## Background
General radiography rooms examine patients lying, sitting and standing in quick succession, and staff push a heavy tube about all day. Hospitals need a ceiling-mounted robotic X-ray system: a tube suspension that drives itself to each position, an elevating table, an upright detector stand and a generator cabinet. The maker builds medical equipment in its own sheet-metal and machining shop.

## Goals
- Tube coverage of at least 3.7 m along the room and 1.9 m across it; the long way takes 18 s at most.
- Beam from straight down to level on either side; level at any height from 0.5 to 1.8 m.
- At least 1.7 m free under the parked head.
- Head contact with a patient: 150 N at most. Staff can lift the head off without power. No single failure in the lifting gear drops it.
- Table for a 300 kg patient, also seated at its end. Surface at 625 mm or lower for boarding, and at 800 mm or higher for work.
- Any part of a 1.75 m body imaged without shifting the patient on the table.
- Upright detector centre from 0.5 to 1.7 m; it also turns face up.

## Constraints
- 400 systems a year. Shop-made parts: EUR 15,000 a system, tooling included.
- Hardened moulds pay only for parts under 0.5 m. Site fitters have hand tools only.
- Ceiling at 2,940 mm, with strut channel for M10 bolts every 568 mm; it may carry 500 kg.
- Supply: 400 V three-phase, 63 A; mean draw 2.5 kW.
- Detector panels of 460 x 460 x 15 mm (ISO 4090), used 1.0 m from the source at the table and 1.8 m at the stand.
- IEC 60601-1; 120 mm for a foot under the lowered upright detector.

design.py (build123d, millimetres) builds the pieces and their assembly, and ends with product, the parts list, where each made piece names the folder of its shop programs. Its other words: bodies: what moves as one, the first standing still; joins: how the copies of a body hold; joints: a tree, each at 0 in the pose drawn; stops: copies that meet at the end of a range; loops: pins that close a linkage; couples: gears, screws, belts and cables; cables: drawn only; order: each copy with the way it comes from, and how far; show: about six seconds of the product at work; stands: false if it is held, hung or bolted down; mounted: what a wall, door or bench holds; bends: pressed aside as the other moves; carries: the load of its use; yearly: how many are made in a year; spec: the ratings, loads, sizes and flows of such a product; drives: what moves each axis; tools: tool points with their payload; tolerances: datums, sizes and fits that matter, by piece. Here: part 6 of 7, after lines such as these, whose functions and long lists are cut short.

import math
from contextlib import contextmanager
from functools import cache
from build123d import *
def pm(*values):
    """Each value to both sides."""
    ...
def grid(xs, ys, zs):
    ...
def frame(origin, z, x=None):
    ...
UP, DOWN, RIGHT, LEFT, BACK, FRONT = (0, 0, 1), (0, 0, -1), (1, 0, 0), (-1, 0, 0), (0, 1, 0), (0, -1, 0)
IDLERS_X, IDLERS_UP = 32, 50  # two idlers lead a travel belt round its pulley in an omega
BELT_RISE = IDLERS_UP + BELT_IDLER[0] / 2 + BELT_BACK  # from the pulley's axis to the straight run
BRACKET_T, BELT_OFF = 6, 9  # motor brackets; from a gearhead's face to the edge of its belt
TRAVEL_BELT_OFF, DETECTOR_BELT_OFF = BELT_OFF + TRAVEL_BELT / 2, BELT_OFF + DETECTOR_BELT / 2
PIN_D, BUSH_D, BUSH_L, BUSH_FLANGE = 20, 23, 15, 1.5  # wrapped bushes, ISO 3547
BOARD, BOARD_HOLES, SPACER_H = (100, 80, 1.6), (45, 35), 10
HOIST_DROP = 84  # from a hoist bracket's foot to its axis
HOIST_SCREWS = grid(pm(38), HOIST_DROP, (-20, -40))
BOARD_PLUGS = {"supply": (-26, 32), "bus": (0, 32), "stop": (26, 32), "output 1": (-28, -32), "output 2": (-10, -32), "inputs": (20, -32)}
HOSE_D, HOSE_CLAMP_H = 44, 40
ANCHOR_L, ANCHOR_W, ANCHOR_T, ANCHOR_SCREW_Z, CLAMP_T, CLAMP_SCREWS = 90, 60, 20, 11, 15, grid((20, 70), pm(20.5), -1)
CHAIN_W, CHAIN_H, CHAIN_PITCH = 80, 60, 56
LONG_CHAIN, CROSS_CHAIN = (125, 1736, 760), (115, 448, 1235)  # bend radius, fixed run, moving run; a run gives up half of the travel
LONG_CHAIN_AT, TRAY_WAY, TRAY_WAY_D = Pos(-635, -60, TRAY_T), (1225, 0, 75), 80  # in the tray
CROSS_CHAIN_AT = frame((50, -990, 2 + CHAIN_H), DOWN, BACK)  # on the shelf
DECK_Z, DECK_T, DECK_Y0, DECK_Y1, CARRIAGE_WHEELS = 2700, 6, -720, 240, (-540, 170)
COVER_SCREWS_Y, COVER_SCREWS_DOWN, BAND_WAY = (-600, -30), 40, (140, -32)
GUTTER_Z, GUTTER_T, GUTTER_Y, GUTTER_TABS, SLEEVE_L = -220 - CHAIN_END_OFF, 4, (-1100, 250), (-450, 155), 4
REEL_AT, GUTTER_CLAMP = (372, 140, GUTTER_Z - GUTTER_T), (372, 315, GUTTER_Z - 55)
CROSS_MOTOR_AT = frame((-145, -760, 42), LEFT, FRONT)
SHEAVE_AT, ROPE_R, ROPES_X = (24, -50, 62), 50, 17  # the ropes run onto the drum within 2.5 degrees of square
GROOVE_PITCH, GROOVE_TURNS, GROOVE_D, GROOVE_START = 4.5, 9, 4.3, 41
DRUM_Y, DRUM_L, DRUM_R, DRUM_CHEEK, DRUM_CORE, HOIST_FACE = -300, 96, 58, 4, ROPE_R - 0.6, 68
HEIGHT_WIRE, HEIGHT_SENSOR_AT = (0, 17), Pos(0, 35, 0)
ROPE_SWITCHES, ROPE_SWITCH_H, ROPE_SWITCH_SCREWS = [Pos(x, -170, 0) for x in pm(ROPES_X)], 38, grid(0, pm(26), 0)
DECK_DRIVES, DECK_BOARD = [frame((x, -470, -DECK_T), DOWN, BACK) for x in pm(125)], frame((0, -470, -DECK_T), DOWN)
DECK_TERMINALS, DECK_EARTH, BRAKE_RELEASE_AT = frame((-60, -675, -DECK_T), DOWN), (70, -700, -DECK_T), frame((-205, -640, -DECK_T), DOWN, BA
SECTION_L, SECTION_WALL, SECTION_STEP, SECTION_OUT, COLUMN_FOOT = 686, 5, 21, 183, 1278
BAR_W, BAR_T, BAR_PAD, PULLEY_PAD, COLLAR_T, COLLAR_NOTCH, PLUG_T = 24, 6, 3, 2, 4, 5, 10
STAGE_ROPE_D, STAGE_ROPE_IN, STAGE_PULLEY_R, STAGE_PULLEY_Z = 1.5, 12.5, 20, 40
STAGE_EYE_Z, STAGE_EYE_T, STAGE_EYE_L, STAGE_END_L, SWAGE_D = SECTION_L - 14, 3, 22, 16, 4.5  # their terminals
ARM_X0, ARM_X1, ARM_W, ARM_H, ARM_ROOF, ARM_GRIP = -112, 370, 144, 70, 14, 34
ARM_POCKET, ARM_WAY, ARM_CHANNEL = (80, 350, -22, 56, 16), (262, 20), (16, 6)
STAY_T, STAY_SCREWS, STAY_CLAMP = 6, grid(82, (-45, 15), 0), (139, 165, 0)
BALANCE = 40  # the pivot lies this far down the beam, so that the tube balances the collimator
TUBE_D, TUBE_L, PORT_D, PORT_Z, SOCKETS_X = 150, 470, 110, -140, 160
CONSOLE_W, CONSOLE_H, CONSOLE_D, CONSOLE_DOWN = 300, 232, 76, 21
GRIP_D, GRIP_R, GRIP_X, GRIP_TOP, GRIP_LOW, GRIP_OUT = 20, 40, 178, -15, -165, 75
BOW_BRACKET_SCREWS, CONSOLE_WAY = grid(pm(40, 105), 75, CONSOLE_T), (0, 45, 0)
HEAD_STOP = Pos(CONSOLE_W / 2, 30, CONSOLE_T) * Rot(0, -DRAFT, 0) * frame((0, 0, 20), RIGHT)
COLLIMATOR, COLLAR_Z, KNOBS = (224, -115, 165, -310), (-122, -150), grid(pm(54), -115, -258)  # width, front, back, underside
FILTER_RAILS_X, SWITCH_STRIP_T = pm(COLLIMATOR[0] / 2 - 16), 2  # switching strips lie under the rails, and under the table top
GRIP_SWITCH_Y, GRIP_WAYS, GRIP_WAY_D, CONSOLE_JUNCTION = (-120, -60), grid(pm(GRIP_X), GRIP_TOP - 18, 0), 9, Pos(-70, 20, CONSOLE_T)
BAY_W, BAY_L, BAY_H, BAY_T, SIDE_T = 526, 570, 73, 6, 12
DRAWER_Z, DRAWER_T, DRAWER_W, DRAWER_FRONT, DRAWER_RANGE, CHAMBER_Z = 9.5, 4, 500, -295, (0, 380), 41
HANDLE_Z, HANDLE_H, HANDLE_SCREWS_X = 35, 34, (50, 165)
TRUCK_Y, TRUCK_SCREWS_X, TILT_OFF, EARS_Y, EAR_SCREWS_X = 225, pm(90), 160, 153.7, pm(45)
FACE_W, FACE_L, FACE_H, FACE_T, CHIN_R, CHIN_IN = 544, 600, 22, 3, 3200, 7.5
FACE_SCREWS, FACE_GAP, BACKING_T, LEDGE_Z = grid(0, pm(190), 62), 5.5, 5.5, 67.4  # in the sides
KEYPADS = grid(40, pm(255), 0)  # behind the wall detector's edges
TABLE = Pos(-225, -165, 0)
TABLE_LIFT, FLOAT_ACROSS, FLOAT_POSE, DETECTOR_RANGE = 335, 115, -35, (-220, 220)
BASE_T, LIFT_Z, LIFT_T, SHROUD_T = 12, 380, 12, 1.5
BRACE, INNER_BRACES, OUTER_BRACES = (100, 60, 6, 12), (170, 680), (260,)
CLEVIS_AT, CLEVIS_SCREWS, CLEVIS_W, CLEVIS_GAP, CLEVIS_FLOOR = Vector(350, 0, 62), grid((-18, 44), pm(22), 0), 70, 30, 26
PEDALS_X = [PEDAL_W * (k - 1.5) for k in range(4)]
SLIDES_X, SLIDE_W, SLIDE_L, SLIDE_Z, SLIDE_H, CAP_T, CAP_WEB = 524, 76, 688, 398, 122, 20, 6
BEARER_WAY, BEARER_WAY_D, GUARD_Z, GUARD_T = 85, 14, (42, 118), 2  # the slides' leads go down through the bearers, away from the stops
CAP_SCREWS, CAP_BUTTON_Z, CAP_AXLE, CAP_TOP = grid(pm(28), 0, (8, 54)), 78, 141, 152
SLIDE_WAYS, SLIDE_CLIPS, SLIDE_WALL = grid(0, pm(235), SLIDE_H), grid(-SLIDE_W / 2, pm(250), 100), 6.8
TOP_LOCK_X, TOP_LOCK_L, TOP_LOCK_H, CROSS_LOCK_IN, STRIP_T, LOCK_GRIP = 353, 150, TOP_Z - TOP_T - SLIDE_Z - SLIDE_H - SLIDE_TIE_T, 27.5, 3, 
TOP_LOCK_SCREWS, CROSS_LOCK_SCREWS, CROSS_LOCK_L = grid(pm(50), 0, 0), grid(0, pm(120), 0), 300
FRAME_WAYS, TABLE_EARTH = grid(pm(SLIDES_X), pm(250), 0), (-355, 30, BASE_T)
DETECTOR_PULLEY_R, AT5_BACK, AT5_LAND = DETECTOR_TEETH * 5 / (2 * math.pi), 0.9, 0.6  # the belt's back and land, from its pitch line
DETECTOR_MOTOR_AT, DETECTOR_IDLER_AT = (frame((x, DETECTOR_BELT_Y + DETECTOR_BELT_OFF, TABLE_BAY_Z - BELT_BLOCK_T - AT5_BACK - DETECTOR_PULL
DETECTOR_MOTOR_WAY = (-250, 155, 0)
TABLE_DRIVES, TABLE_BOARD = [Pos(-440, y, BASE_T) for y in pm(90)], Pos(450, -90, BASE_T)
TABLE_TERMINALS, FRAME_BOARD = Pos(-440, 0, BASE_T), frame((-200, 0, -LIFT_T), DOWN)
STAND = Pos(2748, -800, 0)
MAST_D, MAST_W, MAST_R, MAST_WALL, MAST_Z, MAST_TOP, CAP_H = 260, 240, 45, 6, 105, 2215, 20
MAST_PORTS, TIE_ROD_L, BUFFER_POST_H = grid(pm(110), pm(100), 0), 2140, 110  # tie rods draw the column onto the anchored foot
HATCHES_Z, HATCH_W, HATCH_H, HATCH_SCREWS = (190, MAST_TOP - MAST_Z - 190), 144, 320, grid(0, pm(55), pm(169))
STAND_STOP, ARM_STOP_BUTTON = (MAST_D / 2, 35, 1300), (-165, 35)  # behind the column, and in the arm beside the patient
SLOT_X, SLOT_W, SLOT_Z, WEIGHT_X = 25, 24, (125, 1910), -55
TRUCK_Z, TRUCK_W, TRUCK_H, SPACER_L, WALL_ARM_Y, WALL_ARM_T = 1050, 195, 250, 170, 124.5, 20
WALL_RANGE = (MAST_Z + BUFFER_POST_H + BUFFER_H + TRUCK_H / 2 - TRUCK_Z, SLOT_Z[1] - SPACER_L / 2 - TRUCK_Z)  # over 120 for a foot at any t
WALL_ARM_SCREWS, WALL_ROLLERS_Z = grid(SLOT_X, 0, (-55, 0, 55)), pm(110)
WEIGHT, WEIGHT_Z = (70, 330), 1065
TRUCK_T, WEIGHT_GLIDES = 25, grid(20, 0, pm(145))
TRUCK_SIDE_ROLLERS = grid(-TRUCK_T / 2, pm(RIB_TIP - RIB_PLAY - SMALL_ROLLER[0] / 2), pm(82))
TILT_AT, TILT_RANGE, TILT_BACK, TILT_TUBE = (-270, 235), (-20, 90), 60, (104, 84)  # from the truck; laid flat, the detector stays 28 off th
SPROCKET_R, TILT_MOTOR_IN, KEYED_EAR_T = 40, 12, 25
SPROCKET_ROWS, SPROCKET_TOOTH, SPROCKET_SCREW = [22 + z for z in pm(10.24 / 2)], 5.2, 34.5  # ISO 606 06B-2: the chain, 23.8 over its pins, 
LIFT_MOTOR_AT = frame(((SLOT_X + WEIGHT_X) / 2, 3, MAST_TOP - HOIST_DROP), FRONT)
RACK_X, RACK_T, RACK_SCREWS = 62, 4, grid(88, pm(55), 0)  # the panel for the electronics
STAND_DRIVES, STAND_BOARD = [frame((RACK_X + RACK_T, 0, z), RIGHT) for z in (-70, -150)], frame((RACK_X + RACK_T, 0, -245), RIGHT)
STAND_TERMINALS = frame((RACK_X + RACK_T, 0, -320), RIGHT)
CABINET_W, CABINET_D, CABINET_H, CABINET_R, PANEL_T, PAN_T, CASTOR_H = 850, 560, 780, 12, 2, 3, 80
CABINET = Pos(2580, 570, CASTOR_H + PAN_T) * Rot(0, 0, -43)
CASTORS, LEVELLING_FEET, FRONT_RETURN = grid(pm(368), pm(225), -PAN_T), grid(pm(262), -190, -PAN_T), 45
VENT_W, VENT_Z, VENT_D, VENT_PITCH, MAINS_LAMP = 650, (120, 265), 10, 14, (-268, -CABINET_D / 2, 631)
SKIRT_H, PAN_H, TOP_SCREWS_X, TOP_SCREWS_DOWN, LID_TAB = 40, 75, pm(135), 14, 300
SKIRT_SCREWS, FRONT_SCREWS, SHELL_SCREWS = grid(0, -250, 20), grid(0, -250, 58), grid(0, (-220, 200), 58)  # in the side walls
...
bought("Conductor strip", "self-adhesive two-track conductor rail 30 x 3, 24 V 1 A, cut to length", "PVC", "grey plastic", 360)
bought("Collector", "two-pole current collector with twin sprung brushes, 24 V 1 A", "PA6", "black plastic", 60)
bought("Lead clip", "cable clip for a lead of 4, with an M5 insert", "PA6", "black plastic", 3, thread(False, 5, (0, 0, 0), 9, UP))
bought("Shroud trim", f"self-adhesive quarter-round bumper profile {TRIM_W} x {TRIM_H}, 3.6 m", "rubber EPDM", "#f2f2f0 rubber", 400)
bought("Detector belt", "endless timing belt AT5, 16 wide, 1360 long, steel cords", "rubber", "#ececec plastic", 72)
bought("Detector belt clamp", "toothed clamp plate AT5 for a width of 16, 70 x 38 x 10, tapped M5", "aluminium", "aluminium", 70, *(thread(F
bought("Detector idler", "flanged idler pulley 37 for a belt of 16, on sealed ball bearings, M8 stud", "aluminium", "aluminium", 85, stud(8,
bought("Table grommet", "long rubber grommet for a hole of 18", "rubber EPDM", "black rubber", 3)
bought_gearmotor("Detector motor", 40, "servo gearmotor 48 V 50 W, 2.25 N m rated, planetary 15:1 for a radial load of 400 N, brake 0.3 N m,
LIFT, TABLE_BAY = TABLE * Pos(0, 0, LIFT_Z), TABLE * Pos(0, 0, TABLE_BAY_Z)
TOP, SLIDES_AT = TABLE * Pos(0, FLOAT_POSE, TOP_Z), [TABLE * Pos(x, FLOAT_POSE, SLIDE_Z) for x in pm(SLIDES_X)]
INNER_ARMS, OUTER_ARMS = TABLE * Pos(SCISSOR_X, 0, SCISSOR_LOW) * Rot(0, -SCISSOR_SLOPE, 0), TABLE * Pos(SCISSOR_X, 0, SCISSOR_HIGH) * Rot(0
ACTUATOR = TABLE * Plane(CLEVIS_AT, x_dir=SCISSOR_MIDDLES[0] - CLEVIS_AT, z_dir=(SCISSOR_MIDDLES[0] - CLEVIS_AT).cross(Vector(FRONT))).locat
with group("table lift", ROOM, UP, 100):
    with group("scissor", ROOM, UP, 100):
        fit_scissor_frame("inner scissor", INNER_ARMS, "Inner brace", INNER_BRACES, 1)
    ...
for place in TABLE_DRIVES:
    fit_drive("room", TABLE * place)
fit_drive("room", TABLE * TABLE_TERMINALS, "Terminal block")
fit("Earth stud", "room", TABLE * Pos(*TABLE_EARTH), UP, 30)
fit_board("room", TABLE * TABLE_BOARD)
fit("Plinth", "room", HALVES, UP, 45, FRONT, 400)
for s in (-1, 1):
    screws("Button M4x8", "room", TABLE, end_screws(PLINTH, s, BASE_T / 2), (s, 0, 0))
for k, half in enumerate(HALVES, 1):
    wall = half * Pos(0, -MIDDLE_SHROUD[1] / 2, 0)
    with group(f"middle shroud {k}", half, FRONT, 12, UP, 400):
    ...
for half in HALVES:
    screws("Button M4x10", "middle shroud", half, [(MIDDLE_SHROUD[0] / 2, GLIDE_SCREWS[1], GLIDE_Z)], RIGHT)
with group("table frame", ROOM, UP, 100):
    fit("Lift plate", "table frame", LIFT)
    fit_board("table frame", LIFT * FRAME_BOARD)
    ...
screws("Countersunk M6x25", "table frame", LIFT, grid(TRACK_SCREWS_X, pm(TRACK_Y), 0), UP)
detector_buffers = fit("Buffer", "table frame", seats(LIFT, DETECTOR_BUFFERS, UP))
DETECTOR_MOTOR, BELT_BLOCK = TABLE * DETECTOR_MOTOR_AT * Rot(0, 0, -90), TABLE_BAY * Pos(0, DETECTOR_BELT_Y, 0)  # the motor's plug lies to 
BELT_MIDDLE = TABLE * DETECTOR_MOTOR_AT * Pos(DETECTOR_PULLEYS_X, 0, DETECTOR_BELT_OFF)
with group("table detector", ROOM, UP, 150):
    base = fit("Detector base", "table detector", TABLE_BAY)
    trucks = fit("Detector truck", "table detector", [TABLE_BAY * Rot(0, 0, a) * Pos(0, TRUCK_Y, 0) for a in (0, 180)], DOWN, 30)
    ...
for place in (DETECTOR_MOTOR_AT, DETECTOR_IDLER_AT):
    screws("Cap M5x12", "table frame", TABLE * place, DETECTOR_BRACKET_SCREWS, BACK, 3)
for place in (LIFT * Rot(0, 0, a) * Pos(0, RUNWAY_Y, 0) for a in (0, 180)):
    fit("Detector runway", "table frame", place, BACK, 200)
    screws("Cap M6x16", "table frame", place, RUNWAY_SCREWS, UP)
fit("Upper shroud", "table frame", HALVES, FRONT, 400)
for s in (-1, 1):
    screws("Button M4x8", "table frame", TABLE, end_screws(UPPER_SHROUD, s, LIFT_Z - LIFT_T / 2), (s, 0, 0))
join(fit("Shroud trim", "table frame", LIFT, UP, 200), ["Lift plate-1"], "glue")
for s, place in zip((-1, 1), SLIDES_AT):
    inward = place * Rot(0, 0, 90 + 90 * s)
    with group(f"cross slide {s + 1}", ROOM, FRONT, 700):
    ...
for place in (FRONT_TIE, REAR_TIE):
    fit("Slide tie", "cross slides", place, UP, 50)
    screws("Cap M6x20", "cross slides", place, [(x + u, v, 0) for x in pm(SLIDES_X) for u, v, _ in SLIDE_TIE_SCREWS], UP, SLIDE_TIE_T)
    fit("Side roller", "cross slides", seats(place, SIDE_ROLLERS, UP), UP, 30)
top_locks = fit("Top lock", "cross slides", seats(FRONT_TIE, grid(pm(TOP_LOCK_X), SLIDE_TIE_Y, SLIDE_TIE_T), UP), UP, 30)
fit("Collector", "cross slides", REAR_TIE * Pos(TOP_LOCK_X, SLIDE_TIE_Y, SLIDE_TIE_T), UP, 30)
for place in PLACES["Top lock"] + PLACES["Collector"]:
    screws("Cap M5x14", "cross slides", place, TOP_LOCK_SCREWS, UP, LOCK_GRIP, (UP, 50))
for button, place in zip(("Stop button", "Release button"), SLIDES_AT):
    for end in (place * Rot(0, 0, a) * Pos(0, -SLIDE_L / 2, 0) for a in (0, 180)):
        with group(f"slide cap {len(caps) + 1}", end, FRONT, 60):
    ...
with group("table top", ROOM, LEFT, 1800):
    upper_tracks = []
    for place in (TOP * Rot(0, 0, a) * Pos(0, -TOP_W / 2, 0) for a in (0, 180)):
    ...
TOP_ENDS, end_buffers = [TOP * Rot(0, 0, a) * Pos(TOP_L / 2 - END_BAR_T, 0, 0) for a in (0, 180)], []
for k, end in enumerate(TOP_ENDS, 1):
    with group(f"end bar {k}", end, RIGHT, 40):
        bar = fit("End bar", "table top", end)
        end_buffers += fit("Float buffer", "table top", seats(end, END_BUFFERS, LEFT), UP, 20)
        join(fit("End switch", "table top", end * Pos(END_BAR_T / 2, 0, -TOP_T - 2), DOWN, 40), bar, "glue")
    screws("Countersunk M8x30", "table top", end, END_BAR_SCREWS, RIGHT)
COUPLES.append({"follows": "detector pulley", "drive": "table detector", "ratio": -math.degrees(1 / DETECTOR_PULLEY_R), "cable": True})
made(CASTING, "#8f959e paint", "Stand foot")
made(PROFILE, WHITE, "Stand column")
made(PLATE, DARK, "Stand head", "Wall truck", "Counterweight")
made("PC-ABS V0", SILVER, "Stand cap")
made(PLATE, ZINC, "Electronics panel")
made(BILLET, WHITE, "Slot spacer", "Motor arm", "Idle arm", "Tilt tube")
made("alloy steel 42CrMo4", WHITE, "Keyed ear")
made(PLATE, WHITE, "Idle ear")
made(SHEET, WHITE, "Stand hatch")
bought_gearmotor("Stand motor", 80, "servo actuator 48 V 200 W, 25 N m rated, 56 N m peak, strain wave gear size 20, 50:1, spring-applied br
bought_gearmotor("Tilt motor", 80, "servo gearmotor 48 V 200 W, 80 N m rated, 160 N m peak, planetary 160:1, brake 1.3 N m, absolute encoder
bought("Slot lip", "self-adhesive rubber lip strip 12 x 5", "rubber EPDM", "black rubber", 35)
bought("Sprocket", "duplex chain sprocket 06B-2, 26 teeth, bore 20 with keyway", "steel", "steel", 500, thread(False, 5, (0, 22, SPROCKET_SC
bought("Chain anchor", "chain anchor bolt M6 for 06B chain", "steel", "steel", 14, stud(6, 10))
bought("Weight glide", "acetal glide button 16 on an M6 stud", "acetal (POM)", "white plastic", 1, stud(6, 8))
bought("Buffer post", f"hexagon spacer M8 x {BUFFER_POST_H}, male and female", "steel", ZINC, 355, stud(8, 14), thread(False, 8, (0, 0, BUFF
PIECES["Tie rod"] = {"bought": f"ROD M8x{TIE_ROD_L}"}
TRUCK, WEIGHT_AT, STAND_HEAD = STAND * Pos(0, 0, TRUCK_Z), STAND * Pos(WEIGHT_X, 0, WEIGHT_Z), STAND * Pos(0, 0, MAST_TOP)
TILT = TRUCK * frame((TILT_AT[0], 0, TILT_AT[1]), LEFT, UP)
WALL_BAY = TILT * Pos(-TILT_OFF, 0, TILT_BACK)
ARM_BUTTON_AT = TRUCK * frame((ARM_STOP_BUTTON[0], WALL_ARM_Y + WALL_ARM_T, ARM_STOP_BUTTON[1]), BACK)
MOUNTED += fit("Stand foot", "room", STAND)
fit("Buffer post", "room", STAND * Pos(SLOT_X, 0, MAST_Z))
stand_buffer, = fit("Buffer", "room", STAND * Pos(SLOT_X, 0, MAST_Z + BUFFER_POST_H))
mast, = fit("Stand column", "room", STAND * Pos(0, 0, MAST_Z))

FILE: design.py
fit("Tie rod", "room", seats(STAND_HEAD * Pos(0, 0, BRACKET_T + 10), MAST_PORTS, UP), UP, TIE_ROD_L)
for piece, body, place, height in (("Counterweight", "counterweight", WEIGHT_AT, WEIGHT[1]), ("Wall truck", "wall carriage", TRUCK * Pos(SLOT_X, 0, 0), TRUCK_H)):
    with group(piece.lower(), ROOM, UP, 1400):
        fit(piece, body, place)
        fit("Chain anchor", body, seats(place, grid(0, CHAINS_Y, height / 2), UP), UP, 30)
        for s in (-1, 1):
            fit("Guide roller", body, seats(place, grid(0, s * TRUCK_W / 2, WALL_ROLLERS_Z), (0, s, 0)), UP, 30)
        if piece == "Wall truck":
            fit("Small roller", body, seats(place, TRUCK_SIDE_ROLLERS, LEFT), UP, 30)
        else:
            fit("Weight glide", body, [seat for s in (-1, 1) for seat in seats(place * Pos(0, s * TRUCK_W / 2, 0), WEIGHT_GLIDES, (0, s, 0))], UP, 20)
with group("stand head", ROOM, UP, 320):
    fit("Hoist bracket", "room", STAND * LIFT_MOTOR_AT)
    stand_motor = fit_gearmotor("Stand motor", 80, "room", "sprocket", STAND * LIFT_MOTOR_AT, BRACKET_T, "Countersunk M6x16")
    fit("Sprocket", "sprocket", STAND * LIFT_MOTOR_AT, UP, 50)
    screws("Set M5x10", "sprocket", STAND * LIFT_MOTOR_AT, [(0, 10, SPROCKET_SCREW)], BACK, 10)
    fit("Stand head", "room", STAND_HEAD)
    screws("Cap M6x12", "room", STAND * LIFT_MOTOR_AT, HOIST_SCREWS, BACK, BRACKET_T)
    fit("Electronics panel", "room", STAND_HEAD, DOWN, 50)
    screws("Button M4x10", "room", STAND_HEAD, RACK_SCREWS, UP, BRACKET_T)
    for place in STAND_DRIVES:
        fit_drive("room", STAND_HEAD * place)
    fit_drive("room", STAND_HEAD * STAND_TERMINALS, "Terminal block")
    fit_board("room", STAND_HEAD * STAND_BOARD)
    fit("Earth stud", "room", STAND_HEAD * frame(STAND_EARTH, DOWN), UP, 15)
nuts("Hexagon M8", "room", STAND_HEAD * Pos(0, 0, BRACKET_T), MAST_PORTS, UP)  # 10 kN in each rod
fit("Stand cap", "room", STAND_HEAD * Pos(0, 0, BRACKET_T), UP, 50)
screws("Button M4x8", "room", STAND_HEAD, STAND_CAP_SCREWS, UP, BRACKET_T + 3, (UP, 30))
fit_button("Stop button", "room", STAND * Pos(0, 0, MAST_Z) * frame(STAND_STOP, RIGHT), MAST_WALL)
for place in (STAND * Pos(MAST_D / 2, 0, MAST_Z + z) for z in HATCHES_Z):
    fit("Stand hatch", "room", place, RIGHT, 30)
    screws("Button M4x8", "room", place, HATCH_SCREWS, RIGHT, 2)
for s, piece in ((1, "Motor arm"), (-1, "Idle arm")):
    lips = [fit("Slot lip", "room", STAND * frame((SLOT_X, s * (MAST_W - MAST_WALL) / 2, 0), UP, (side, 0, 0)), (0, s * side, 0), 20)[0] for side in (-1, 1)]
    join(lips, [mast], "glue")
    spacer, = fit("Slot spacer", "wall carriage", TRUCK * Pos(SLOT_X, s * (WALL_ARM_Y + TRUCK_W / 2) / 2, 0), (0, s, 0), 50)
    with group(piece.lower(), ROOM, (0, s, 0), 150):
        fit(piece, "wall carriage", TRUCK * Pos(0, s * WALL_ARM_Y, 0))
        if s > 0:
            tilt_motor = fit_gearmotor("Tilt motor", 80, "wall carriage", "wall detector", TILT * frame((0, WALL_ARM_Y + TILT_MOTOR_IN, 0), BACK), WALL_ARM_T - TILT_MOTOR_IN, "Countersunk M6x20")
            fit_button("Stop button", "wall carriage", ARM_BUTTON_AT, CAP_WEB)
    through_spacer = screws("Cap M8x50", "wall carriage", TRUCK, WALL_ARM_SCREWS, (0, s, 0), WALL_ARM_Y + WALL_ARM_T - 9, (UP, 70))
    BENDS += [[lip, name] for lip in lips for name in (spacer, *through_spacer)]
    if s > 0:
        fit("Tilt tube", "wall carriage", TRUCK * frame((TILT_AT[0], 0, TILT_AT[1]), BACK), DOWN, 220)
    screws("Countersunk M6x35", "wall carriage", TRUCK * Pos(TILT_AT[0], 0, TILT_AT[1]), TILT_TUBE_SCREWS, (0, s, 0), WALL_ARM_Y + WALL_ARM_T)
fit("Keyed ear", "wall detector", TILT * Pos(0, EARS_Y, 0), BACK, 40)
screws("Set M5x10", "wall detector", TILT * Pos(0, EARS_Y, 0), [(0, 5, -10)], DOWN, 10, (UP, 30))
with group("idle ear", TILT, FRONT, 40):
    ear = fit("Idle ear", "wall detector", TILT * Pos(0, -EARS_Y, 0))
    join(fit("Bush", "wall detector", TILT * frame((0, BUSH_L / 2 - EARS_Y, 0), BACK), UP, 30), ear, "press")
fit("Pivot pin", "wall carriage", TILT * frame((0, -WALL_ARM_Y - WALL_ARM_T, 0), FRONT), UP, 55)
base = fit("Detector base", "wall detector", WALL_BAY, UP, 50)
screws("Countersunk M6x16", "wall detector", TILT, grid(EAR_SCREWS_X, pm(EARS_Y), TILT_BACK), UP, BAY_T)
fit_housing("wall detector", "wall drawer", "Wall grid", WALL_BAY, [("Wall handle", Location(), pm(*HANDLE_SCREWS_X))])
join(fit("Stand keypad", "wall detector", seats(WALL_BAY, KEYPADS, DOWN), UP, 20), base, "glue")
FACE_SIDES = [WALL_BAY * Rot(0, 0, a) * Pos(BAY_W / 2, 0, 0) for a in (0, 180)]
for side in FACE_SIDES:
    fit("Face spacer", "wall detector", seats(side, FACE_SCREWS, RIGHT), UP, 20)
with group("detector face", WALL_BAY, UP, 50):
    face = fit("Detector face", "wall detector", WALL_BAY * Pos(0, 0, BAY_H))
    join(fit("Face backing", "wall detector", WALL_BAY * Pos(0, 0, LEDGE_Z), DOWN, 50), face, "glue")  # foam tape, drawn as a thin line
for side in FACE_SIDES:
    screws("Button M4x16", "wall detector", side, FACE_SCREWS, RIGHT, FACE_GAP + FACE_T + 0.25)

joint("wall lift", "slide", "room", "wall carriage", point(TRUCK, SLOT_X, 0, 0), UP, WALL_RANGE)
stops("wall lift", WALL_RANGE, ("Wall truck-1", stand_buffer), (spacer, mast))
drive("wall lift", stand_motor, 625, 1400, 100)  # 25 and 56 N m on the sprocket's 40 mm
joint("counterweight", "slide", "room", "counterweight", point(WEIGHT_AT, 0, 0, 0), DOWN, WALL_RANGE)
joint("sprocket", "hinge", "room", "sprocket", point(STAND * LIFT_MOTOR_AT, 0, 0, 0), FRONT)
COUPLES += [{"follows": "counterweight", "drive": "wall lift", "ratio": 1, "cable": True}, {"follows": "sprocket", "drive": "wall lift", "ratio": math.degrees(1 / SPROCKET_R), "cable": True}]
joint("wall tilt", "hinge", "wall carriage", "wall detector", point(TILT, 0, 0, 0), BACK, TILT_RANGE)
drive("wall tilt", tilt_motor, 80, 160, 10)  # 0.64 N m x 160 x 0.8

# ---- Generator cabinet
made(SHEET, WHITE, "Cabinet pan", "Cabinet skirt", "Cabinet front", "Cabinet shell", "Cabinet lid")
bought("High voltage tank", "oil-filled high-voltage transformer and rectifier 150 kV, 600 W mean, 65 kW for 0.1 s", "steel", "grey paint", 62000)
bought("Inverter", "X-ray generator inverter 400 V, 600 W mean, 65 kW for 0.1 s, with control board and backup cell", "aluminium", "aluminium", 38000)
bought("Rotor starter", "anode starter 400 V, 3000 and 10000 rpm", "aluminium", "aluminium", 5000)
bought("Power supply", "enclosed power supply 400 V to 48 V 100 A and 24 V 15 A, fused", "aluminium", "aluminium", 9500)
bought("Distribution block", "fused terminal block 48 V 100 A, 24 V 15 A, with through terminals for CAN, stop loop, torque off, dose signal and earth", "PA6", "grey plastic", 450)
bought("Safety relay", "two-channel emergency stop relay 24 V, force-guided contacts 6 A, with monitored reset and a signalling contact", "PA6", "#e8c820 plastic", 260)
bought("Brake chopper", "brake chopper for a 48 V rail, switching at 54 V, with its resistor in a finned case", "aluminium", "aluminium", 900)
bought("Contactor", "safety contactor 400 V 100 A, coil 24 V, with mirror contact", "PA6", "grey plastic", 1100)
bought("Breaker", "three-pole circuit breaker 400 V 63 A with 30 mA leakage trip", "PA6", "grey plastic", 600)
bought("Cable entry", "split cable entry frame with a strain relief grommet for each cable", "PA6", "black plastic", 320, *(thread(False, 5, p, 12, FRONT) for p in ENTRY_SCREWS))
bought("Castor", "twin-wheel castor 64 with brake, M10 stem", "PA6", "black plastic", 260, stud(10, 16))
bought("Levelling foot", "levelling foot M10 x 80", "steel", "blackened steel", 170, stud(10, 16))
bought("Fan", "fan 120 x 25, 24 V 4 W", "PBT", "black plastic", 140, *(thread(False, 4, p, 25, UP) for p in grid(pm(FAN_HOLES), pm(FAN_HOLES), 0)))
bought("Mains lamp", "LED panel lamp 24 V 20 mA, M8", "brass", "#8fae94 plastic", 6, stud(8, 16))
PIECES["Panel earth stud"] = {"bought": "STUD M4x10"}
FAN_AT = CABINET * frame((0, CABINET_D / 2 - PANEL_T, FAN_Z), FRONT)
ENTRY_AT, LID_AT = CABINET * Pos(ENTRY_X, CABINET_D / 2 - PANEL_T, ENTRY_Z), CABINET * Pos(0, 0, CABINET_H)
EARTHED = []  # the tip of each panel's earth stud


def fit_panel_earth(panel, place):
    join(fit("Panel earth stud", "room", place, DOWN, 20), panel, "press")  # self-clinching
    nuts("Hexagon M4", "room", place, [(0, 0, PANEL_T)], UP)
    EARTHED.append(via("room", place, (0, 0, 28), (0, 0, 10)))


with group("cabinet", ROOM, UP, 50):
    pan = fit("Cabinet pan", "room", CABINET)
    join(nuts("Clinch M6", "room", CABINET * Pos(0, 0, -PAN_T), PAN_NUTS, DOWN), pan, "press")
    for s in (-1, 1):
        join(nuts("Clinch M4", "room", CABINET * Pos(s * (CABINET_W / 2 - PANEL_T - PAN_T), 0, 0), PAN_SCREWS, (-s, 0, 0)), pan, "press")
    fit("Castor", "room", seats(CABINET, CASTORS, DOWN), UP, 30)
    fit("Levelling foot", "room", seats(CABINET, LEVELLING_FEET, DOWN), UP, 30)
    nuts("Hexagon M10", "room", CABINET * Pos(0, 0, PAN_T), CASTORS + LEVELLING_FEET, UP)
    for name, (place, _) in UNITS.items():
        fit(name, "room", CABINET * place, UP, 600)
        screws("Cap M6x10", "room", CABINET * place, unit_holes(name), UP, 3, (UP, 600))
    fit("Earth stud", "room", CABINET * Pos(*EARTH_STUD))
    fit_board("room", CABINET * CABINET_BOARD)
    for piece, place, fixings in (("Cabinet shell", CABINET * Rot(0, 0, 180), SHELL_SCREWS), ("Cabinet skirt", CABINET, SKIRT_SCREWS), ("Cabinet front", CABINET, FRONT_SCREWS)):
        with group(piece.lower(), place, FRONT, 600):
            wall = fit(piece, "room", place)
            if fixings is not SKIRT_SCREWS:
                join(nuts("Clinch M4", "room", place, grid(TOP_SCREWS_X, PANEL_T - CABINET_D / 2, CABINET_H - TOP_SCREWS_DOWN), BACK), wall, "press")
                fit_panel_earth(wall, place * frame(PANEL_EARTH, RIGHT))
            if fixings is FRONT_SCREWS:
                fit("Mains lamp", "room", place * frame(MAINS_LAMP, FRONT), UP, 30)
                nuts("Hexagon M8", "room", place * Pos(0, PANEL_T, 0), [MAINS_LAMP], BACK)
        for s in (-1, 1):
            screws("Button M4x8", "room", place, fixings, (s, 0, 0), CABINET_W / 2)
    fit("Cable entry", "room", ENTRY_AT, FRONT, 10, UP, 420)
    screws("Button M5x10", "room", ENTRY_AT, ENTRY_SCREWS, BACK, PANEL_T)
    fit("Fan", "room", FAN_AT, UP, 10, BACK, 250)
    screws("Button M4x10", "room", FAN_AT, grid(pm(FAN_HOLES), pm(FAN_HOLES), 0), DOWN, PANEL_T)
    with group("cabinet lid", ROOM, UP, 60):
        fit_panel_earth(fit("Cabinet lid", "room", LID_AT), LID_AT * frame(LID_EARTH, DOWN))
    for s in (-1, 1):
        screws("Button M4x8", "room", CABINET, grid(TOP_SCREWS_X, s * CABINET_D / 2, CABINET_H - TOP_SCREWS_DOWN), (0, s, 0), PANEL_T)

# ---- Ropes, chains and cables
# Main and safety rope, from the smallest section over the sheave to the drum; each has two to eight turns there, which are left out
for x in pm(ROPES_X):
    wrap = lambda x, y, z, a: (x, y + ROPE_R * math.cos(math.radians(a)), z + ROPE_R * math.sin(math.radians(a)))
    in_groove = [wrap(math.copysign(GROOVE_START - GROOVE_PITCH * (6.25 - a / 360), x), DRUM_Y, -DECK_T - HOIST_DROP, a) for a in (120, 124, 140, 160, 180)]
    cable(4, "steel", via("section 5", SECTIONS_AT[4], (x, 0, SECTION_L + PLUG_T + 28), (x, 0, SECTION_L + PLUG_T + 34))
          + via("carriage", CARRIAGE, (x, 0, 20), *(wrap(x, *SHEAVE_AT[1:], a) for a in (0, 30, 60, 90, 118, 122)), *in_groove[:-1]) + via("drum", CARRIAGE, in_groove[-1]))
cable(0.8, "steel", via("section 5", SECTIONS_AT[4], (*HEIGHT_WIRE, SECTION_L + PLUG_T + 12)) + via("carriage", CARRIAGE, (*HEIGHT_WIRE, 0)))  # the height sensor's wire
# The steel cords of each travel belt, drawn as one: from anchor to anchor through the drive
for track, rider, pulley, place, anchors in (("room", "bridge", "long pulley", LONG_MOTOR_AT, PLACES["Belt anchor"][1::-1]),
                                             ("bridge", "carriage", "cross pulley", CARRIAGE * CROSS_MOTOR_AT, PLACES["Belt anchor"][:1:-1])):
    near, far = ([(s * p.X, p.Y, TRAVEL_BELT_OFF) for p in (Vector(2 * IDLERS_X, BELT_RISE), *omega())] for s in (1, -1))
    cable(0.6, "steel", via(track, anchors[0], (ANCHOR_L / 2, 0, 0)) + via(rider, place, *near[:-1]) + via(pulley, place, near[-1])
          + via(rider, place, *far[-2::-1]) + via(track, anchors[1], (ANCHOR_L / 2, 0, 0)))
# The cords of the detector's belt, drawn as one: from the clamp round both pulleys and back
motor_wrap, idler_wrap = ([point(Rot(0, 0, start + 45 * k), DETECTOR_PULLEY_R, 0, DETECTOR_BELT_OFF) for k in range(5)] for start in (90, 270))
in_clamp = [via("table detector", BELT_MIDDLE, (x, DETECTOR_PULLEY_R, 0)) for x in pm(30)]
cable(0.5, "steel", in_clamp[0] + via("table frame", TABLE * DETECTOR_MOTOR_AT, *motor_wrap[:2]) + via("detector pulley", TABLE * DETECTOR_MOTOR_AT, motor_wrap[2])
      + via("table frame", TABLE * DETECTOR_MOTOR_AT, *motor_wrap[3:]) + via("table frame", TABLE * DETECTOR_IDLER_AT, *idler_wrap) + in_clamp[1])
# Each middle section hangs by its pulley in a rope between its two neighbours, which keeps it midway
for n in (1, 2, 3):
    top = SECTIONS_AT[n - 1] * Pos(stage_anchor(n, section_length(n - 1) - STAGE_END_L))
    wheel, eye = PLACES["Stage pulley"][n - 1] * Pos(0, 0, STAGE_ROPE_IN), PLACES["Stage rope eye"][n - 1]
    cable(STAGE_ROPE_D, "steel", via(SECTION_BODIES[n - 1], top, (0, 0, 0))
          + via(SECTION_BODIES[n], wheel, *(point(Rot(0, 0, -a), STAGE_PULLEY_R, 0, 0) for a in range(0, 181, 30)))
          + via(SECTION_BODIES[n + 1], eye, (0, STAGE_EYE_L, SWAGE_D / 2)))
# The wall stand's duplex roller chain, from the truck over the sprocket to the counterweight
for y in CHAINS_Y:
    over = lambda *angles: [point(LIFT_MOTOR_AT * Rot(0, 0, a), SPROCKET_R + 4, 0, LIFT_MOTOR_AT.position.Y - y) for a in angles]
    cable(5, "steel", via("wall carriage", TRUCK, (SLOT_X, y, TRUCK_H / 2 + 24)) + via("room", STAND, *over(-2, 2, 45)) + via("sprocket", STAND, *over(90))
          + via("room", STAND, *over(135, 178, 182)) + via("counterweight", WEIGHT_AT, (0, y, WEIGHT[1] / 2 + 24)))

# Cabinet. What ends on the floor or behind the chain tray goes on through the building's ducts
LEAD, SHEATH, MOTOR_LEAD, EARTH = "black rubber", "#ecebe8 plastic", "orange plastic", "green plastic"
TWIN_D, TWIN_TERMINALS = 1.5, 10  # each core of the flat lead of a ribbon switch or mat, and how far apart they end


def plug(body, board, name):
    """The last two points of a lead that comes down on a plug of a node board."""
    return via(body, board, *((*BOARD_PLUGS[name], SPACER_H + BOARD[2] + z) for z in (22, 0)))


def twin_lead(finish, route, beside, row):
    """Two cores beside each other, which part at the end to two terminals in a row."""
    for s in (-1, 1):
        shifts = [Vector(beside) * (s * TWIN_D / 2)] * (len(route) - 1) + [Vector(row) * (s * TWIN_TERMINALS / 2)]
        cable(TWIN_D, finish, [(body, point(Pos(shift), *p)) for (body, p), shift in zip(route, shifts)])


def in_cabinet(*points):
    return via("room", CABINET, *points)


def leaving(name, finish, *points):
    """A cable from inside the cabinet, through its grommet and down into the floor duct."""
    x, d = ENTRY[name]
    cable(d, finish, in_cabinet(*points) + via("room", ENTRY_AT, *grid(x, (-70, -30, 10), 0), (x, 70, -25), (x, 95, -90), (x, 95, -ENTRY_Z - CASTOR_H - PAN_T)))


CABINET_NODE = ("room", CABINET * CABINET_BOARD)
ON_EARTH = [(*EARTH_STUD[:2], z) for z in (14, 50)]
leaving("mains", LEAD, (180, -225, 90), (180, -220, 230), (80, -150, 370), (-80, -20, 430))
cable(6, EARTH, in_cabinet(*ON_EARTH, (270, -235, 170), (180, -220, 230)))
for lug, points in zip(EARTHED, ([(392, -170, 100), (392, 200, 130)], [(250, -262, 105), (-350, -258, 105)], [(392, -180, 160), (385, 200, 700)])):
    cable(4, EARTH, in_cabinet(*ON_EARTH, *points) + lug)
leaving("earth", EARTH, *ON_EARTH, (280, -190, 330), (-20, -120, 470), (-216, -20, 460))
cable(18, LEAD, in_cabinet((208, -195, 90), (208, -190, 150), (208, -150, 165), (208, -142, 120)))
cable(18, LEAD, in_cabinet((212, -105, 120), (225, -120, 200), (240, -105, 275), (240, -65, 300)))
cable(16, LEAD, in_cabinet((28, 85, 300), (-28, 85, 300)))
cable(9, LEAD, in_cabinet((155, -205, 60), (110, -205, 60)))
cable(9, LEAD, in_cabinet((165, -95, 120), (150, -95, 165), (100, -95, 180), (-180, -100, 180)))
for name, x in (("anode", -265), ("cathode", -290)):
    leaving(name, SHEATH, (x, 60, 360), (x, 80, 405), (x, 140, 430))
leaving("rotor", LEAD, (-235, -125, 240), (-235, -120, 370), (-235, -50, 430))
leaving("exposure switch", LEAD, (28, 100, 470), (-60, 110, 470), (-115, 160, 440))
for k, name in enumerate(("ceiling", "table", "stand")):
    leaving(name, LEAD, (25 * k - 250, -228, 60), (25 * k - 235, -220, 290), (25 * k - 195, -60, 430))
cable(16, LEAD, in_cabinet((-110, -220, 40), (-160, -220, 40)))  # power supply > distribution block
cable(6, EARTH, in_cabinet(*ON_EARTH, (250, -266, 70), (-130, -262, 75), (-170, -244, 75), (-175, -240, 60)))  # earth > distribution block
cable(9, LEAD, in_cabinet((-330, -228, 40), (-385, -190, 50), (-388, -60, 50), (-385, -20, 50)))  # distribution block > brake chopper
cable(7, LEAD, in_cabinet((-180, -250, 35), (-140, -260, 38), (240, -260, 38), (330, -252, 45), (398, -195, 50), (400, -70, 50), (378, -30, 50)))  # stop loop, torque off and 24 V > safety relay
cable(5, LEAD, in_cabinet((364, -30, 70), (350, -72, 75), (260, -92, 80), (225, -100, 80)))  # safety relay > the contactor's coil and mirror contact
cable(8, LEAD, in_cabinet((-172, -215, 60), (-150, -190, 120), (-135, -88, 140), (40, -84, 140), (70, -65, 140)))  # CAN and both ion chambers > inverter
cable(6, LEAD, in_cabinet((-180, -90, 215), (-140, -84, 215), (40, -84, 215), (70, -65, 215)))  # start, speed, "anode at speed" and thermal switch: rotor starter > inverter
cable(4, LEAD, in_cabinet((368, -10, 90), (368, -40, 110)) + plug(*CABINET_NODE, "stop"))
cable(5, LEAD, in_cabinet((110, -168, 60), (230, -168, 60), (290, -130, 60)) + plug(*CABINET_NODE, "supply"))
cable(4, LEAD, in_cabinet((378, -10, 90), (378, -45, 115), (320, -150, 70)) + plug(*CABINET_NODE, "output 1"))
cable(4, LEAD, in_cabinet((60, 265, FAN_Z), (200, 255, FAN_Z - 30), (365, 150, 500), (365, -120, 120)) + plug(*CABINET_NODE, "output 2"))
cable(5, LEAD, in_cabinet((300, -65, 130), (310, -90, 115)) + plug(*CABINET_NODE, "bus"))
cable(3, LEAD, via("room", CABINET * Pos(*MAINS_LAMP), (0, 16, 0), (0, 34, -6), (-20, 45, -60)) + in_cabinet((-300, -232, 200), (-300, -232, 60)))  # distribution block > mains lamp

# Ceiling trunk through both drag chains, and the bridge's drive
def through_chain(body, place, size):
    r, fixed, moving = size
    bend = [(-r * math.sin(math.radians(a)), 0, CHAIN_H / 2 + r - r * math.cos(math.radians(a))) for a in range(0, 181, 45)]
    return via(body, place, *grid((fixed + 20, fixed - 20, 30), 0, CHAIN_H / 2), *bend, *grid((30, moving - 30, moving), 0, CHAIN_H / 2 + 2 * r))


long_run, cross_run = through_chain("room", TRAY_AT * LONG_CHAIN_AT, LONG_CHAIN), through_chain("bridge", SHELF_AT * CROSS_CHAIN_AT, CROSS_CHAIN)
BRIDGE_FORK, CARRIAGE_FORK = via("bridge", ROOM, (25, 798, 2838)), via("carriage", CARRIAGE, (354, 305, GUTTER_Z + CHAIN_H / 2))
IN_STAY, ARM_FORK = (via("arm", PIVOT * Pos(*STAY_CLAMP), *grid(0, ys, STAY_T + HOSE_CLAMP_H)) for ys in ((60, 20), -25))
cable(HOSE_D, SHEATH, via("room", TRAY_AT * Pos(*TRAY_WAY), (25, 45, 5), (0, 0, 0)) + long_run + BRIDGE_FORK
      + via("bridge", ROOM, (200, 775, 2800), (325, 700, 2750), (350, 580, 2734), (350, 520, 2734), (350, -420, 2734)) + cross_run + CARRIAGE_FORK)
cable(9, SHEATH, BRIDGE_FORK + via("bridge", ROOM, (20, 730, 2842), (-130, 695, 2842), (-208, 655, 2840), (-213, 570, 2810), (-213, 520, 2808), (-213, -1180, 2808), (-213, -1230, 2812),
                                   (-235, -1275, 2836), (-300, -1280, 2834), (-322, -1250, 2795), (-315, -1205, 2786)))
cable(8, MOTOR_LEAD, via("bridge", BRIDGE_DRIVE_AT, (55, 0, 15), (90, 0, 20)) + via("bridge", LONG_MOTOR_AT, (-20, -25, 150), (-46, -25, 60), (-46, -20, -30), (-46, 10, -135), (-32, 33, -162), (-10, 35, -162)))

# Carriage
cable(ENTRY["ceiling"][1], SHEATH, CARRIAGE_FORK + via("carriage", CARRIAGE, (325, 345, -120), (255, 378, -60), (170, 395, -34), *grid(BAND_WAY[0], (372, 335), BAND_WAY[1]),
                                      (200, 150, -100), (235, -20, -130), (225, -300, -150), (190, -600, -70), (70, -675, -25), (-5, -675, -25)))
for s in (-1, 1):
    cable(8, LEAD, via("carriage", CARRIAGE, (40 * s - 60, -655, -25), (50 * s - 50, -625, -25), (140 * s, -560, -21), (140 * s, -525, -21)))
for x, name in ((-70, "supply"), (-50, "bus")):
    cable(5, LEAD, via("carriage", CARRIAGE, (x, -655, -30), (x, -620, -40), (x / 2, -540, -55)) + plug("carriage", CARRIAGE * DECK_BOARD, name))
cable(8, MOTOR_LEAD, via("carriage", CARRIAGE, (125, -415, -21), (150, -380, -25), (244, -345, -45), (255, -310, -45)))
cable(8, MOTOR_LEAD, via("carriage", CARRIAGE, (-110, -525, -21), (-110, -575, -21), (-100, -605, 10), (-70, -630, 60), (7, -700, 75), (17, -750, 75)))
cable(4, EARTH, via("carriage", CARRIAGE, (-5, -688, -30), (45, -698, -40), (*DECK_EARTH[:2], -20)))
cable(3, LEAD, via("carriage", CARRIAGE, (-140, DRUM_Y - 75, -90), (-80, -420, -75)) + plug("carriage", CARRIAGE * DECK_BOARD, "inputs"))
for s, place in zip((-1, 1), ROPE_SWITCHES):
    cable(3, LEAD, via("carriage", CARRIAGE * place, (4 * s, -18, 12)) + via("carriage", CARRIAGE, (37 * s, -218, 12), (40 * s, -235, -4), (40 * s, -252, -18), (40 * s, -380, -22), (30 * s, -420, -52))
          + plug("carriage", CARRIAGE * DECK_BOARD, "inputs"))
cable(4, LEAD, via("carriage", CARRIAGE, (-28, 35, 30), (-62, 5, 20), (-82, -80, 12), (-82, -560, 12), (-82, -598, 0), (-82, -625, -30), (-82, -655, -34)))  # height sensor > terminal block
cable(6, LEAD, via("carriage", CARRIAGE, (-175, -675, -25), (-115, -675, -25)))  # brake release > terminal block

# The hose to the head hangs in a bight, and in a coil from the reel's cord: 2.35 m between clamps that lie 2 m apart at the worst pose
COIL_R, COIL_AT, COIL_LEAD = 110, Vector(446, 23, 1940), Vector(-48, -86, 0)
coil = via("section 4", ROOM, *(COIL_AT + COIL_LEAD * (k / 8) + Vector(0, -math.cos(k * math.pi / 4), math.sin(k * math.pi / 4)) * COIL_R for k in range(13)))
cable(HOSE_D, SHEATH, CARRIAGE_FORK + via("carriage", CARRIAGE * frame(GUTTER_CLAMP, BACK), (-6, -62, HOSE_CLAMP_H - 7), *grid(0, pm(18), HOSE_CLAMP_H))
      + via("section 2", ROOM, (380, 340, 2005)) + via("section 3", ROOM, (388, 255, 1815), (425, 120, 1762), (452, -25, 1812))
      + coil + via("section 5", ROOM, (376, -66, 1805)) + IN_STAY + ARM_FORK)
BALL_STOP = via("section 4", ROOM, (378, 0, 2190), (376, -8, 2172))
cable(2, SHEATH, via("carriage", CARRIAGE * Pos(*REEL_AT), (0, -36, -96)) + BALL_STOP + coil[10:11])
cable(12, LEAD, BALL_STOP)
# Behind the head the bundle hangs in a loop of 0.65 m, whose ends the tube angle draws 0.41 apart
HEAD_FORK = via("head", HEAD, (205, 215, 10))
cable(40, SHEATH, ARM_FORK + via("arm", PIVOT, (139, 50, 52), (160, -45, 58), (245, -85, 64), (325, -30, 74), (305, 70, 90)) + HEAD_FORK)
cable(30, SHEATH, HEAD_FORK + via("head", HEAD, (170, 140, 100), (160, 45, 148), (SOCKETS_X, 0, 115), (SOCKETS_X, 0, 74)))
cable(34, SHEATH, HEAD_FORK + via("head", HEAD, (195, 120, 110), (80, 65, 168), (-50, 55, 158), (-135, 15, 150), (-SOCKETS_X, 0, 115), (-SOCKETS_X, 0, 74)))
cable(9, SHEATH, ARM_FORK + via("arm", PIVOT, (165, 70, 30), (160, 0, -40), (140, -100, -70), (103, -110, -70), (30, -95, -75), (0, -40, -80)))
cable(3, SHEATH, via("arm", PIVOT, (0, -40, -100), (0, -150, -85)) + via("arm", ARM, (*ARM_WAY, 10), (*ARM_WAY, -25), (200, 15, -50), *grid((110, 70, 9), 0, 2.5 - ARM_H)))
INTO_HEAD = HEAD_FORK + via("head", HEAD, (120, 225, 40), (20, 190, 68), (0, 121, 72), (12, 98, 89))
INTO_CONSOLE = via("head", CONSOLE * Pos(*CONSOLE_WAY), (0, 0, -10), (0, 0, 10), (-14, -10, 24)) + via("head", CONSOLE * CONSOLE_JUNCTION, (32, 6, 14))
cable(9, SHEATH, INTO_HEAD + via("head", HEAD, *grid(56, (45, -45), 90), (12, -98, 89), (0, -121, 72)) + INTO_CONSOLE)
for d, finish, x in ((7, SHEATH, -50), (4, EARTH, -66)):
    cable(d, finish, INTO_HEAD + via("head", HEAD, (x, 55, 100), (x, 8, 95), (x, 0, TUBE_D / 2)))
cable(4, SHEATH, via("head", CONSOLE, (0, 38 - BALANCE, -22), (0, 30, -22)) + INTO_CONSOLE)

cable(4, SHEATH, via("head", CONSOLE * HEAD_STOP, (0, 0, -32), (0, 0, -50)) + via("head", CONSOLE * CONSOLE_JUNCTION, (70, -8, 14), (32, -8, 14)))
cable(6, SHEATH, via("head", CONSOLE * CONSOLE_JUNCTION, (0, 0, 22), (0, 0, CONSOLE_D - 40)))  # junction block > touch screen
for (x, y, _), terminal in zip(GRIP_WAYS, (-10, 15)):
    route = via("head", CONSOLE, (x, GRIP_SWITCH_Y[1], GRIP_OUT - 12), (x, y - 6, GRIP_OUT - 21), *grid(x, y, (30, 8, -4)), (0.9 * x, y + 5, -12), (0.15 * x, 40, -18))
    twin_lead(SHEATH, route + INTO_CONSOLE[:-1] + via("head", CONSOLE * CONSOLE_JUNCTION, *grid(terminal, (30, 15), 14)), way(CONSOLE, RIGHT), way(CONSOLE, RIGHT))
cable(6, SHEATH, via("collimator", HEAD, (60, -95, COLLAR_Z[1]), (60, -105, -130)) + via("head", CONSOLE, (60, -80, -18), (52, 15, -20), (14, 40, -20)) + INTO_CONSOLE)
for x in FILTER_RAILS_X:  # bumpers > the collimator's accessory inputs
    route = via("collimator", HEAD * Pos(x, BUMPER_Y[1], COLLIMATOR[3]), (0, 0, -1), (0, 7, 1), (0, 10, 10))
    twin_lead(SHEATH, route, way(HEAD, RIGHT), way(HEAD, RIGHT))

# Table: the leads to the frame follow the scissor's arms
def on_base(*points):
    return via("room", TABLE, *points)


def on_frame(*points):
    return via("table frame", LIFT, *points)


def up_the_scissor(y):
    """Over the inner frame's lower brace, and back under the outer frame's."""
    over, under = ([(braces[0] + u, y, s * (BRACE[1] / 2 + 10)) for u in pm(s * BRACE[0] / 2)] for braces, s in ((INNER_BRACES, 1), (OUTER_BRACES, -1)))
    return via("inner scissor", INNER_ARMS, (70, y, 20), *over, (300, y, 0), (345, y, 5)) + via("outer scissor", OUTER_ARMS, *under, (70, y, -10))


def down_the_bearer(slide, x, end):
    """From the front (end = -1) or the rear of a cross slide: a rolling loop under its roof, and down through the bearer."""
    loop = [(8, 105, 124), (8, 125, 107), (8, 105, 90), (4, 22, 90), *grid(2, 0, (68, 58, -8, -18))]
    return via("cross slides", slide, (8 * end, BEARER_WAY - FLOAT_POSE + 100 * end, 104)) + on_frame(*((x + u * end, BEARER_WAY - v * end, z) for u, v, z in loop))


def off_the_tie(slide, s, end):
    """From a top lock or the collector, over the tie's foot and through the roof of the slide on side s."""
    route = [(-120, 335, 11), (-110, 327, 11), (-70, 312, 12), (-35, 290, 11), (-6, 286, 11), (0, 258, 12), (0, 241, 10), (0, 235, 0), (0, 235, -9), (0, 229, -17)]
    return via("cross slides", slide, *((s * u, end * v, SLIDE_H + z) for u, v, z in route))


def to_frame_node(x, name):
    return on_frame((0.9 * x, BEARER_WAY, -32), (math.copysign(90, x) - 200, 50, -52)) + plug(*FRAME_NODE, name)


BASE_NODE, FRAME_NODE = ("room", TABLE * TABLE_BOARD), ("table frame", LIFT * FRAME_BOARD)
cable(ENTRY["table"][1], LEAD, on_base((-290, 0, 0), (-320, 0, 28), (-385, 0, 32)))
for s in (-1, 1):
    cable(8, LEAD, on_base((-440, 20 * s, 28), (-440, 60 * s, 28)))
for y, name in ((-146, "supply"), (-152, "bus")):
    cable(5, LEAD, on_base((-385, -14, 20), (-355, -50, 17), (-335, y, 17), (-280, y, 16), (300, y, 16), (390, -80, 60)) + plug(*BASE_NODE, name))
cable(8, MOTOR_LEAD, on_base((-385, -90, 30), (-200, -90, 25), (20, -75, 70)) + via("actuator", ACTUATOR, (290, 80, -15), (250, 80, 0)))
cable(4, EARTH, on_base((-385, 14, 40), (-362, 26, 44), (*TABLE_EARTH[:2], BASE_T + 14)))
cable(7, MOTOR_LEAD, on_base((-385, 90, 30), (-350, 105, 45)) + up_the_scissor(140) + on_frame((-335, 150, -45))
      + via("table frame", LIFT * Pos(*DETECTOR_MOTOR_WAY), (-28, 0, -42), (0, 0, -16), (0, 0, 4)) + via("table frame", DETECTOR_MOTOR, (0, 52, -78), (0, 30, -87)))
cable(6, LEAD, on_base((-385, -14, 40), (-350, -70, 55)) + up_the_scissor(-140) + on_frame((-330, -90, -45), (-260, -45, -62)) + plug(*FRAME_NODE, "supply"))
cable(4, LEAD, on_base((-385, -8, 40), (-346, -64, 55)) + up_the_scissor(-134) + on_frame((-330, -84, -45), (-230, -55, -62)) + plug(*FRAME_NODE, "bus"))
cable(4, LEAD, on_base((-385, -3, 40), (-346, -59, 55)) + up_the_scissor(-129) + on_frame((-365, -80, -45), (-390, -20, -26), (-415, -10, -23)))  # stop loop > junction block
cable(4, LEAD, on_base((-385, -8, 20), (-350, -46, 17), (-328, -136, 17), (-280, -140, 16), (290, -140, 16), (340, -120, 25), (CLEVIS_AT.X, -75, CLEVIS_AT.Z), (CLEVIS_AT.X, -49, CLEVIS_AT.Z)))  # load pin
for x in PEDALS_X:
    cable(3, LEAD, on_base((x, -348, 20), (x, -338, 16), (x, -325, 7), (x, -290, 6), (x, -268, 17), (x + 30, -225, 16), (455, -215, 16), (478, -180, 45)) + plug(*BASE_NODE, "inputs"))
for s, place in zip((-1, 1), SLIDES_AT):
    x = s * SLIDES_X
    front, roof = down_the_bearer(place, x, -1), place * Pos(*SLIDE_WAYS[0])
    cable(4, LEAD, off_the_tie(place, s, -1) + front + to_frame_node(x, "output 1"))
    off_the_mat = via("cross slides", roof, (-39.2 * s, 0, -4), (-38 * s, 0, 3), (-10 * s, 0, 7), (0, 0, 0), (0, 4, -18))
    twin_lead(LEAD, off_the_mat + front + to_frame_node(x, "inputs"), BACK, RIGHT)
    cable(4, LEAD, on_frame((x - s * CROSS_LOCK_IN, -CROSS_LOCK_L / 2, 7), (x - s * 24, -232, 8), (x - s * 3, -250, 8), (x - s * 3, -250, -18), (x - 50 * s, -110, -30), (80 * s - 200, 30, -55)) + plug(*FRAME_NODE, "output 2"))
    for end in (-1, 1):
        cable(4, LEAD, via("cross slides", place, *grid(0, (end * (SLIDE_L / 2 - 24), end * 305), CAP_BUTTON_Z), *grid(18.7 * s, (268 * end, 258 * end, 240 * end), SLIDE_CLIPS[0][2])) + down_the_bearer(place, x, end)
              + (to_frame_node(x, "inputs") if s > 0 else on_frame((x + 20, 60, -34), (-470, 16 * end, -25), (-445, 16 * end, -23))))  # each stop button has terminals of its own
cable(4, LEAD, off_the_tie(SLIDES_AT[1], 1, 1) + down_the_bearer(SLIDES_AT[1], SLIDES_X, 1) + to_frame_node(SLIDES_X, "inputs"))  # collector
# The four switching strips are linked round three corners of the top; at the fourth they meet the conductor strip
for end, s in ((TOP_ENDS[0], -1), (TOP_ENDS[1], 1), (TOP_ENDS[1], -1)):
    route = [(5, END_SWITCH_L / 2, -15), (5, 334, -19), (5, 338, -37), (5, 348, -42), (5, 363, -42), (4, 374, -46.5), (-3, 380, -47), (-10, 380, -46.5)]
    cable(2, LEAD, via("table top", end, *((u, s * v, z) for u, v, z in route)))
cable(2, LEAD, via("table top", TOP_ENDS[0], (5, END_SWITCH_L / 2, -15), (3, 331, -17), (-6, 337, -16), (-12, 340, -12)))
# The leads of the ion chamber and of the panel's dock, in a housing
BAY_LEADS = (((3, 240, CHAMBER_Z + 5), (3, 270, 42), (3, BAY_L / 2 + 5, 42)), ((-55, 262, 24), (-20, 258, 38), (-3, 272, 42), (-3, BAY_L / 2 + 5, 42)))
for k, lead in enumerate(BAY_LEADS):
    cable(5, LEAD, via("table detector", TABLE_BAY, *lead, (-40, 312 + 6 * k, 25), (-150, 312 + 6 * k, -20))
          + on_frame((-60, 312 + 6 * k, 6), (440, 305 + 6 * k, 6), (SLIDES_X - 12, 256, 9), (SLIDES_X, 250, -18), (480, 130 - 6 * k, -26), (-300, 120 - 6 * k, -20), (-355, 122 - 6 * k, -50))
          + up_the_scissor(130 - 6 * k)[::-1] + on_base((-348, 70 - 6 * k, 50), (-385, 16 - 6 * k, 20)))

# Wall stand: the leads to the carriage hang in a loop inside the column
def in_stand_head(*points):
    return via("room", STAND_HEAD, *points)


def to_wall_arm(x, z):
    return (via("room", STAND, (x, -60, 1800), (x, -55, 540), (x, 0, 480), (x, 55, 540))
            + via("wall carriage", TRUCK, (x, 60, z - 60), (SLOT_X + 5, 85, z - 35), (SLOT_X, 106, z - 33), (SLOT_X, 124, z - 30), (-10, 134, z), (-120, 130, z)))


cable(ENTRY["stand"][1], LEAD, via("room", STAND, (85, 0, 0), (85, 0, 200)) + in_stand_head((85, 0, -500), (85, 0, -340)))
for z, y in ((-70, -84), (-150, -76)):
    cable(8, LEAD, in_stand_head((82, -55, -320), (82, y, -295), (82, y, z - 25), (82, -55, z)))
for y, name in ((-24, "supply"), (0, "bus")):
    cable(5, LEAD, in_stand_head((100, y, -315), (114, y, -290), (114, y, -235)) + plug("room", STAND_HEAD * STAND_BOARD, name))
cable(8, MOTOR_LEAD, in_stand_head((80, 55, -70), (80, 78, -72), (58, 88, -76), (25, 80, -HOIST_DROP)))
cable(4, EARTH, in_stand_head((101, -45, -315), (116, -45, -290), (*STAND_EARTH[:2], -14)))
cable(4, LEAD, via("room", STAND * Pos(0, 0, MAST_Z) * Pos(*STAND_STOP), (-32, 0, 0), (-42, 0, 25), (-42, 0, 110)) + in_stand_head((88, 35, -400), (88, 35, -340)))
cable(8, SHEATH, in_stand_head((95, 20, -150), (112, -20, -175), (110, -50, -260)) + to_wall_arm(108, -102) + via("wall carriage", TRUCK, (-165, 108, -87), (-185, 100, -20))
      + via("wall carriage", TRUCK * Pos(TILT_AT[0], 0, TILT_AT[1]), (20, -60, -130), (0, -95, -65), (0, -95, -30), (0, -88, -6), (0, WALL_ARM_Y + TILT_MOTOR_IN - 205, 0)))
for k, lead in enumerate(BAY_LEADS):
    cable(5, SHEATH, in_stand_head((74, -45 + 12 * k, -340), (72 - 4 * k, -50 + 6 * k, -370)) + to_wall_arm(70 - 7 * k, -110 - 6 * k)
          + via("wall detector", WALL_BAY, (-160, 190 + 6 * k, -110), (-60 - 6 * k, 300, -25), (3 - 6 * k, 312, 30), *lead[::-1]))
cable(4, SHEATH, in_stand_head((74, -21, -340), (62, -36, -372)) + to_wall_arm(56, -99) + via("wall carriage", TRUCK, (-152, 100, -75)) + via("wall carriage", ARM_BUTTON_AT, (6, 30, -56), (0, 0, -46), (0, 0, -32)))
for _, y, _ in KEYPADS:  # their keys lie in parallel
    cable(3, SHEATH, plug("room", STAND_HEAD * STAND_BOARD, "inputs")[::-1] + in_stand_head((108, -30, -285), (104, -64, -330)) + to_wall_arm(99, -97)
          + via("wall detector", WALL_BAY, (-160, 184, -110), (-160, 170, -12), (-150, 0.9 * y, -5), (-50, y, -4), (-15, y, -1.5)))

if __name__ == "__main__":
    assembly = Compound(children=[
        *copies("Ceiling rail", make_ceiling_rail()),  # Ceiling rail
        *copies("Rail plug", make_rail_plug()),  # Rail plug
        *copies("Tray hanger", make_tray_hanger()),  # Tray hanger
        *copies("Chain tray", make_chain_tray()),  # Chain tray
        *copies("Tray grommet", make_tray_grommet()),  # Tray grommet
        *copies("Long drag chain", make_long_drag_chain()),  # Long drag chain
        *copies("Left beam", make_left_beam()),  # Left beam
        *copies("Trolley plate", make_trolley_plate()),  # Trolley plate
        *copies("Right beam", make_right_beam()),  # Right beam
        *copies("Wheel block", make_wheel_block()),  # Wheel block
        *copies("Eccentric roller", make_eccentric_roller()),  # Eccentric roller
        *copies("Main roller", make_main_roller()),  # Main roller
        *copies("Long drive bracket", make_long_drive_bracket()),  # Long drive bracket
        *copies("Travel motor", make_travel_motor()),  # Travel motor
        *copies("Travel motor shaft", make_travel_motor_shaft()),  # Travel motor shaft
        *copies("Belt pulley", make_belt_pulley()),  # Belt pulley
        *copies("Belt idler", make_belt_idler()),  # Belt idler
        *copies("Servo drive", make_servo_drive()),  # Servo drive
        *copies("Stop block", make_stop_block()),  # Stop block
        *copies("Travel buffer", make_travel_buffer()),  # Travel buffer
        *copies("Rail tie", make_rail_tie()),  # Rail tie
        *copies("Belt anchor", make_belt_anchor()),  # Belt anchor
        *copies("Long belt", make_long_belt()),  # Long belt
        *copies("Belt loop", make_belt_loop()),  # Belt loop
        *copies("Belt clamp", make_belt_clamp()),  # Belt clamp
        *copies("Drive box", make_drive_box()),  # Drive box
        *copies("Deck", make_deck()),  # Deck
        *copies("Sheave post", make_sheave_post()),  # Sheave post
        *copies("Rope sheave", make_rope_sheave()),  # Rope sheave
        *copies("Lift buffer", make_lift_buffer()),  # Lift buffer
        *copies("Rope switch", make_rope_switch()),  # Rope switch
        *copies("Column section 1", make_column_section_1()),  # Column section 1
        *copies("Roller plate", make_roller_plate()),  # Roller plate
        *copies("Column roller", make_column_roller()),  # Column roller
        *copies("Column plug", make_column_plug()),  # Column plug
        *copies("Column section 2", make_column_section_2()),  # Column section 2
        *copies("Guide bar", make_guide_bar()),  # Guide bar
        *copies("Stage pulley", make_stage_pulley()),  # Stage pulley
        *copies("Stage rope end", make_stage_rope_end()),  # Stage rope end
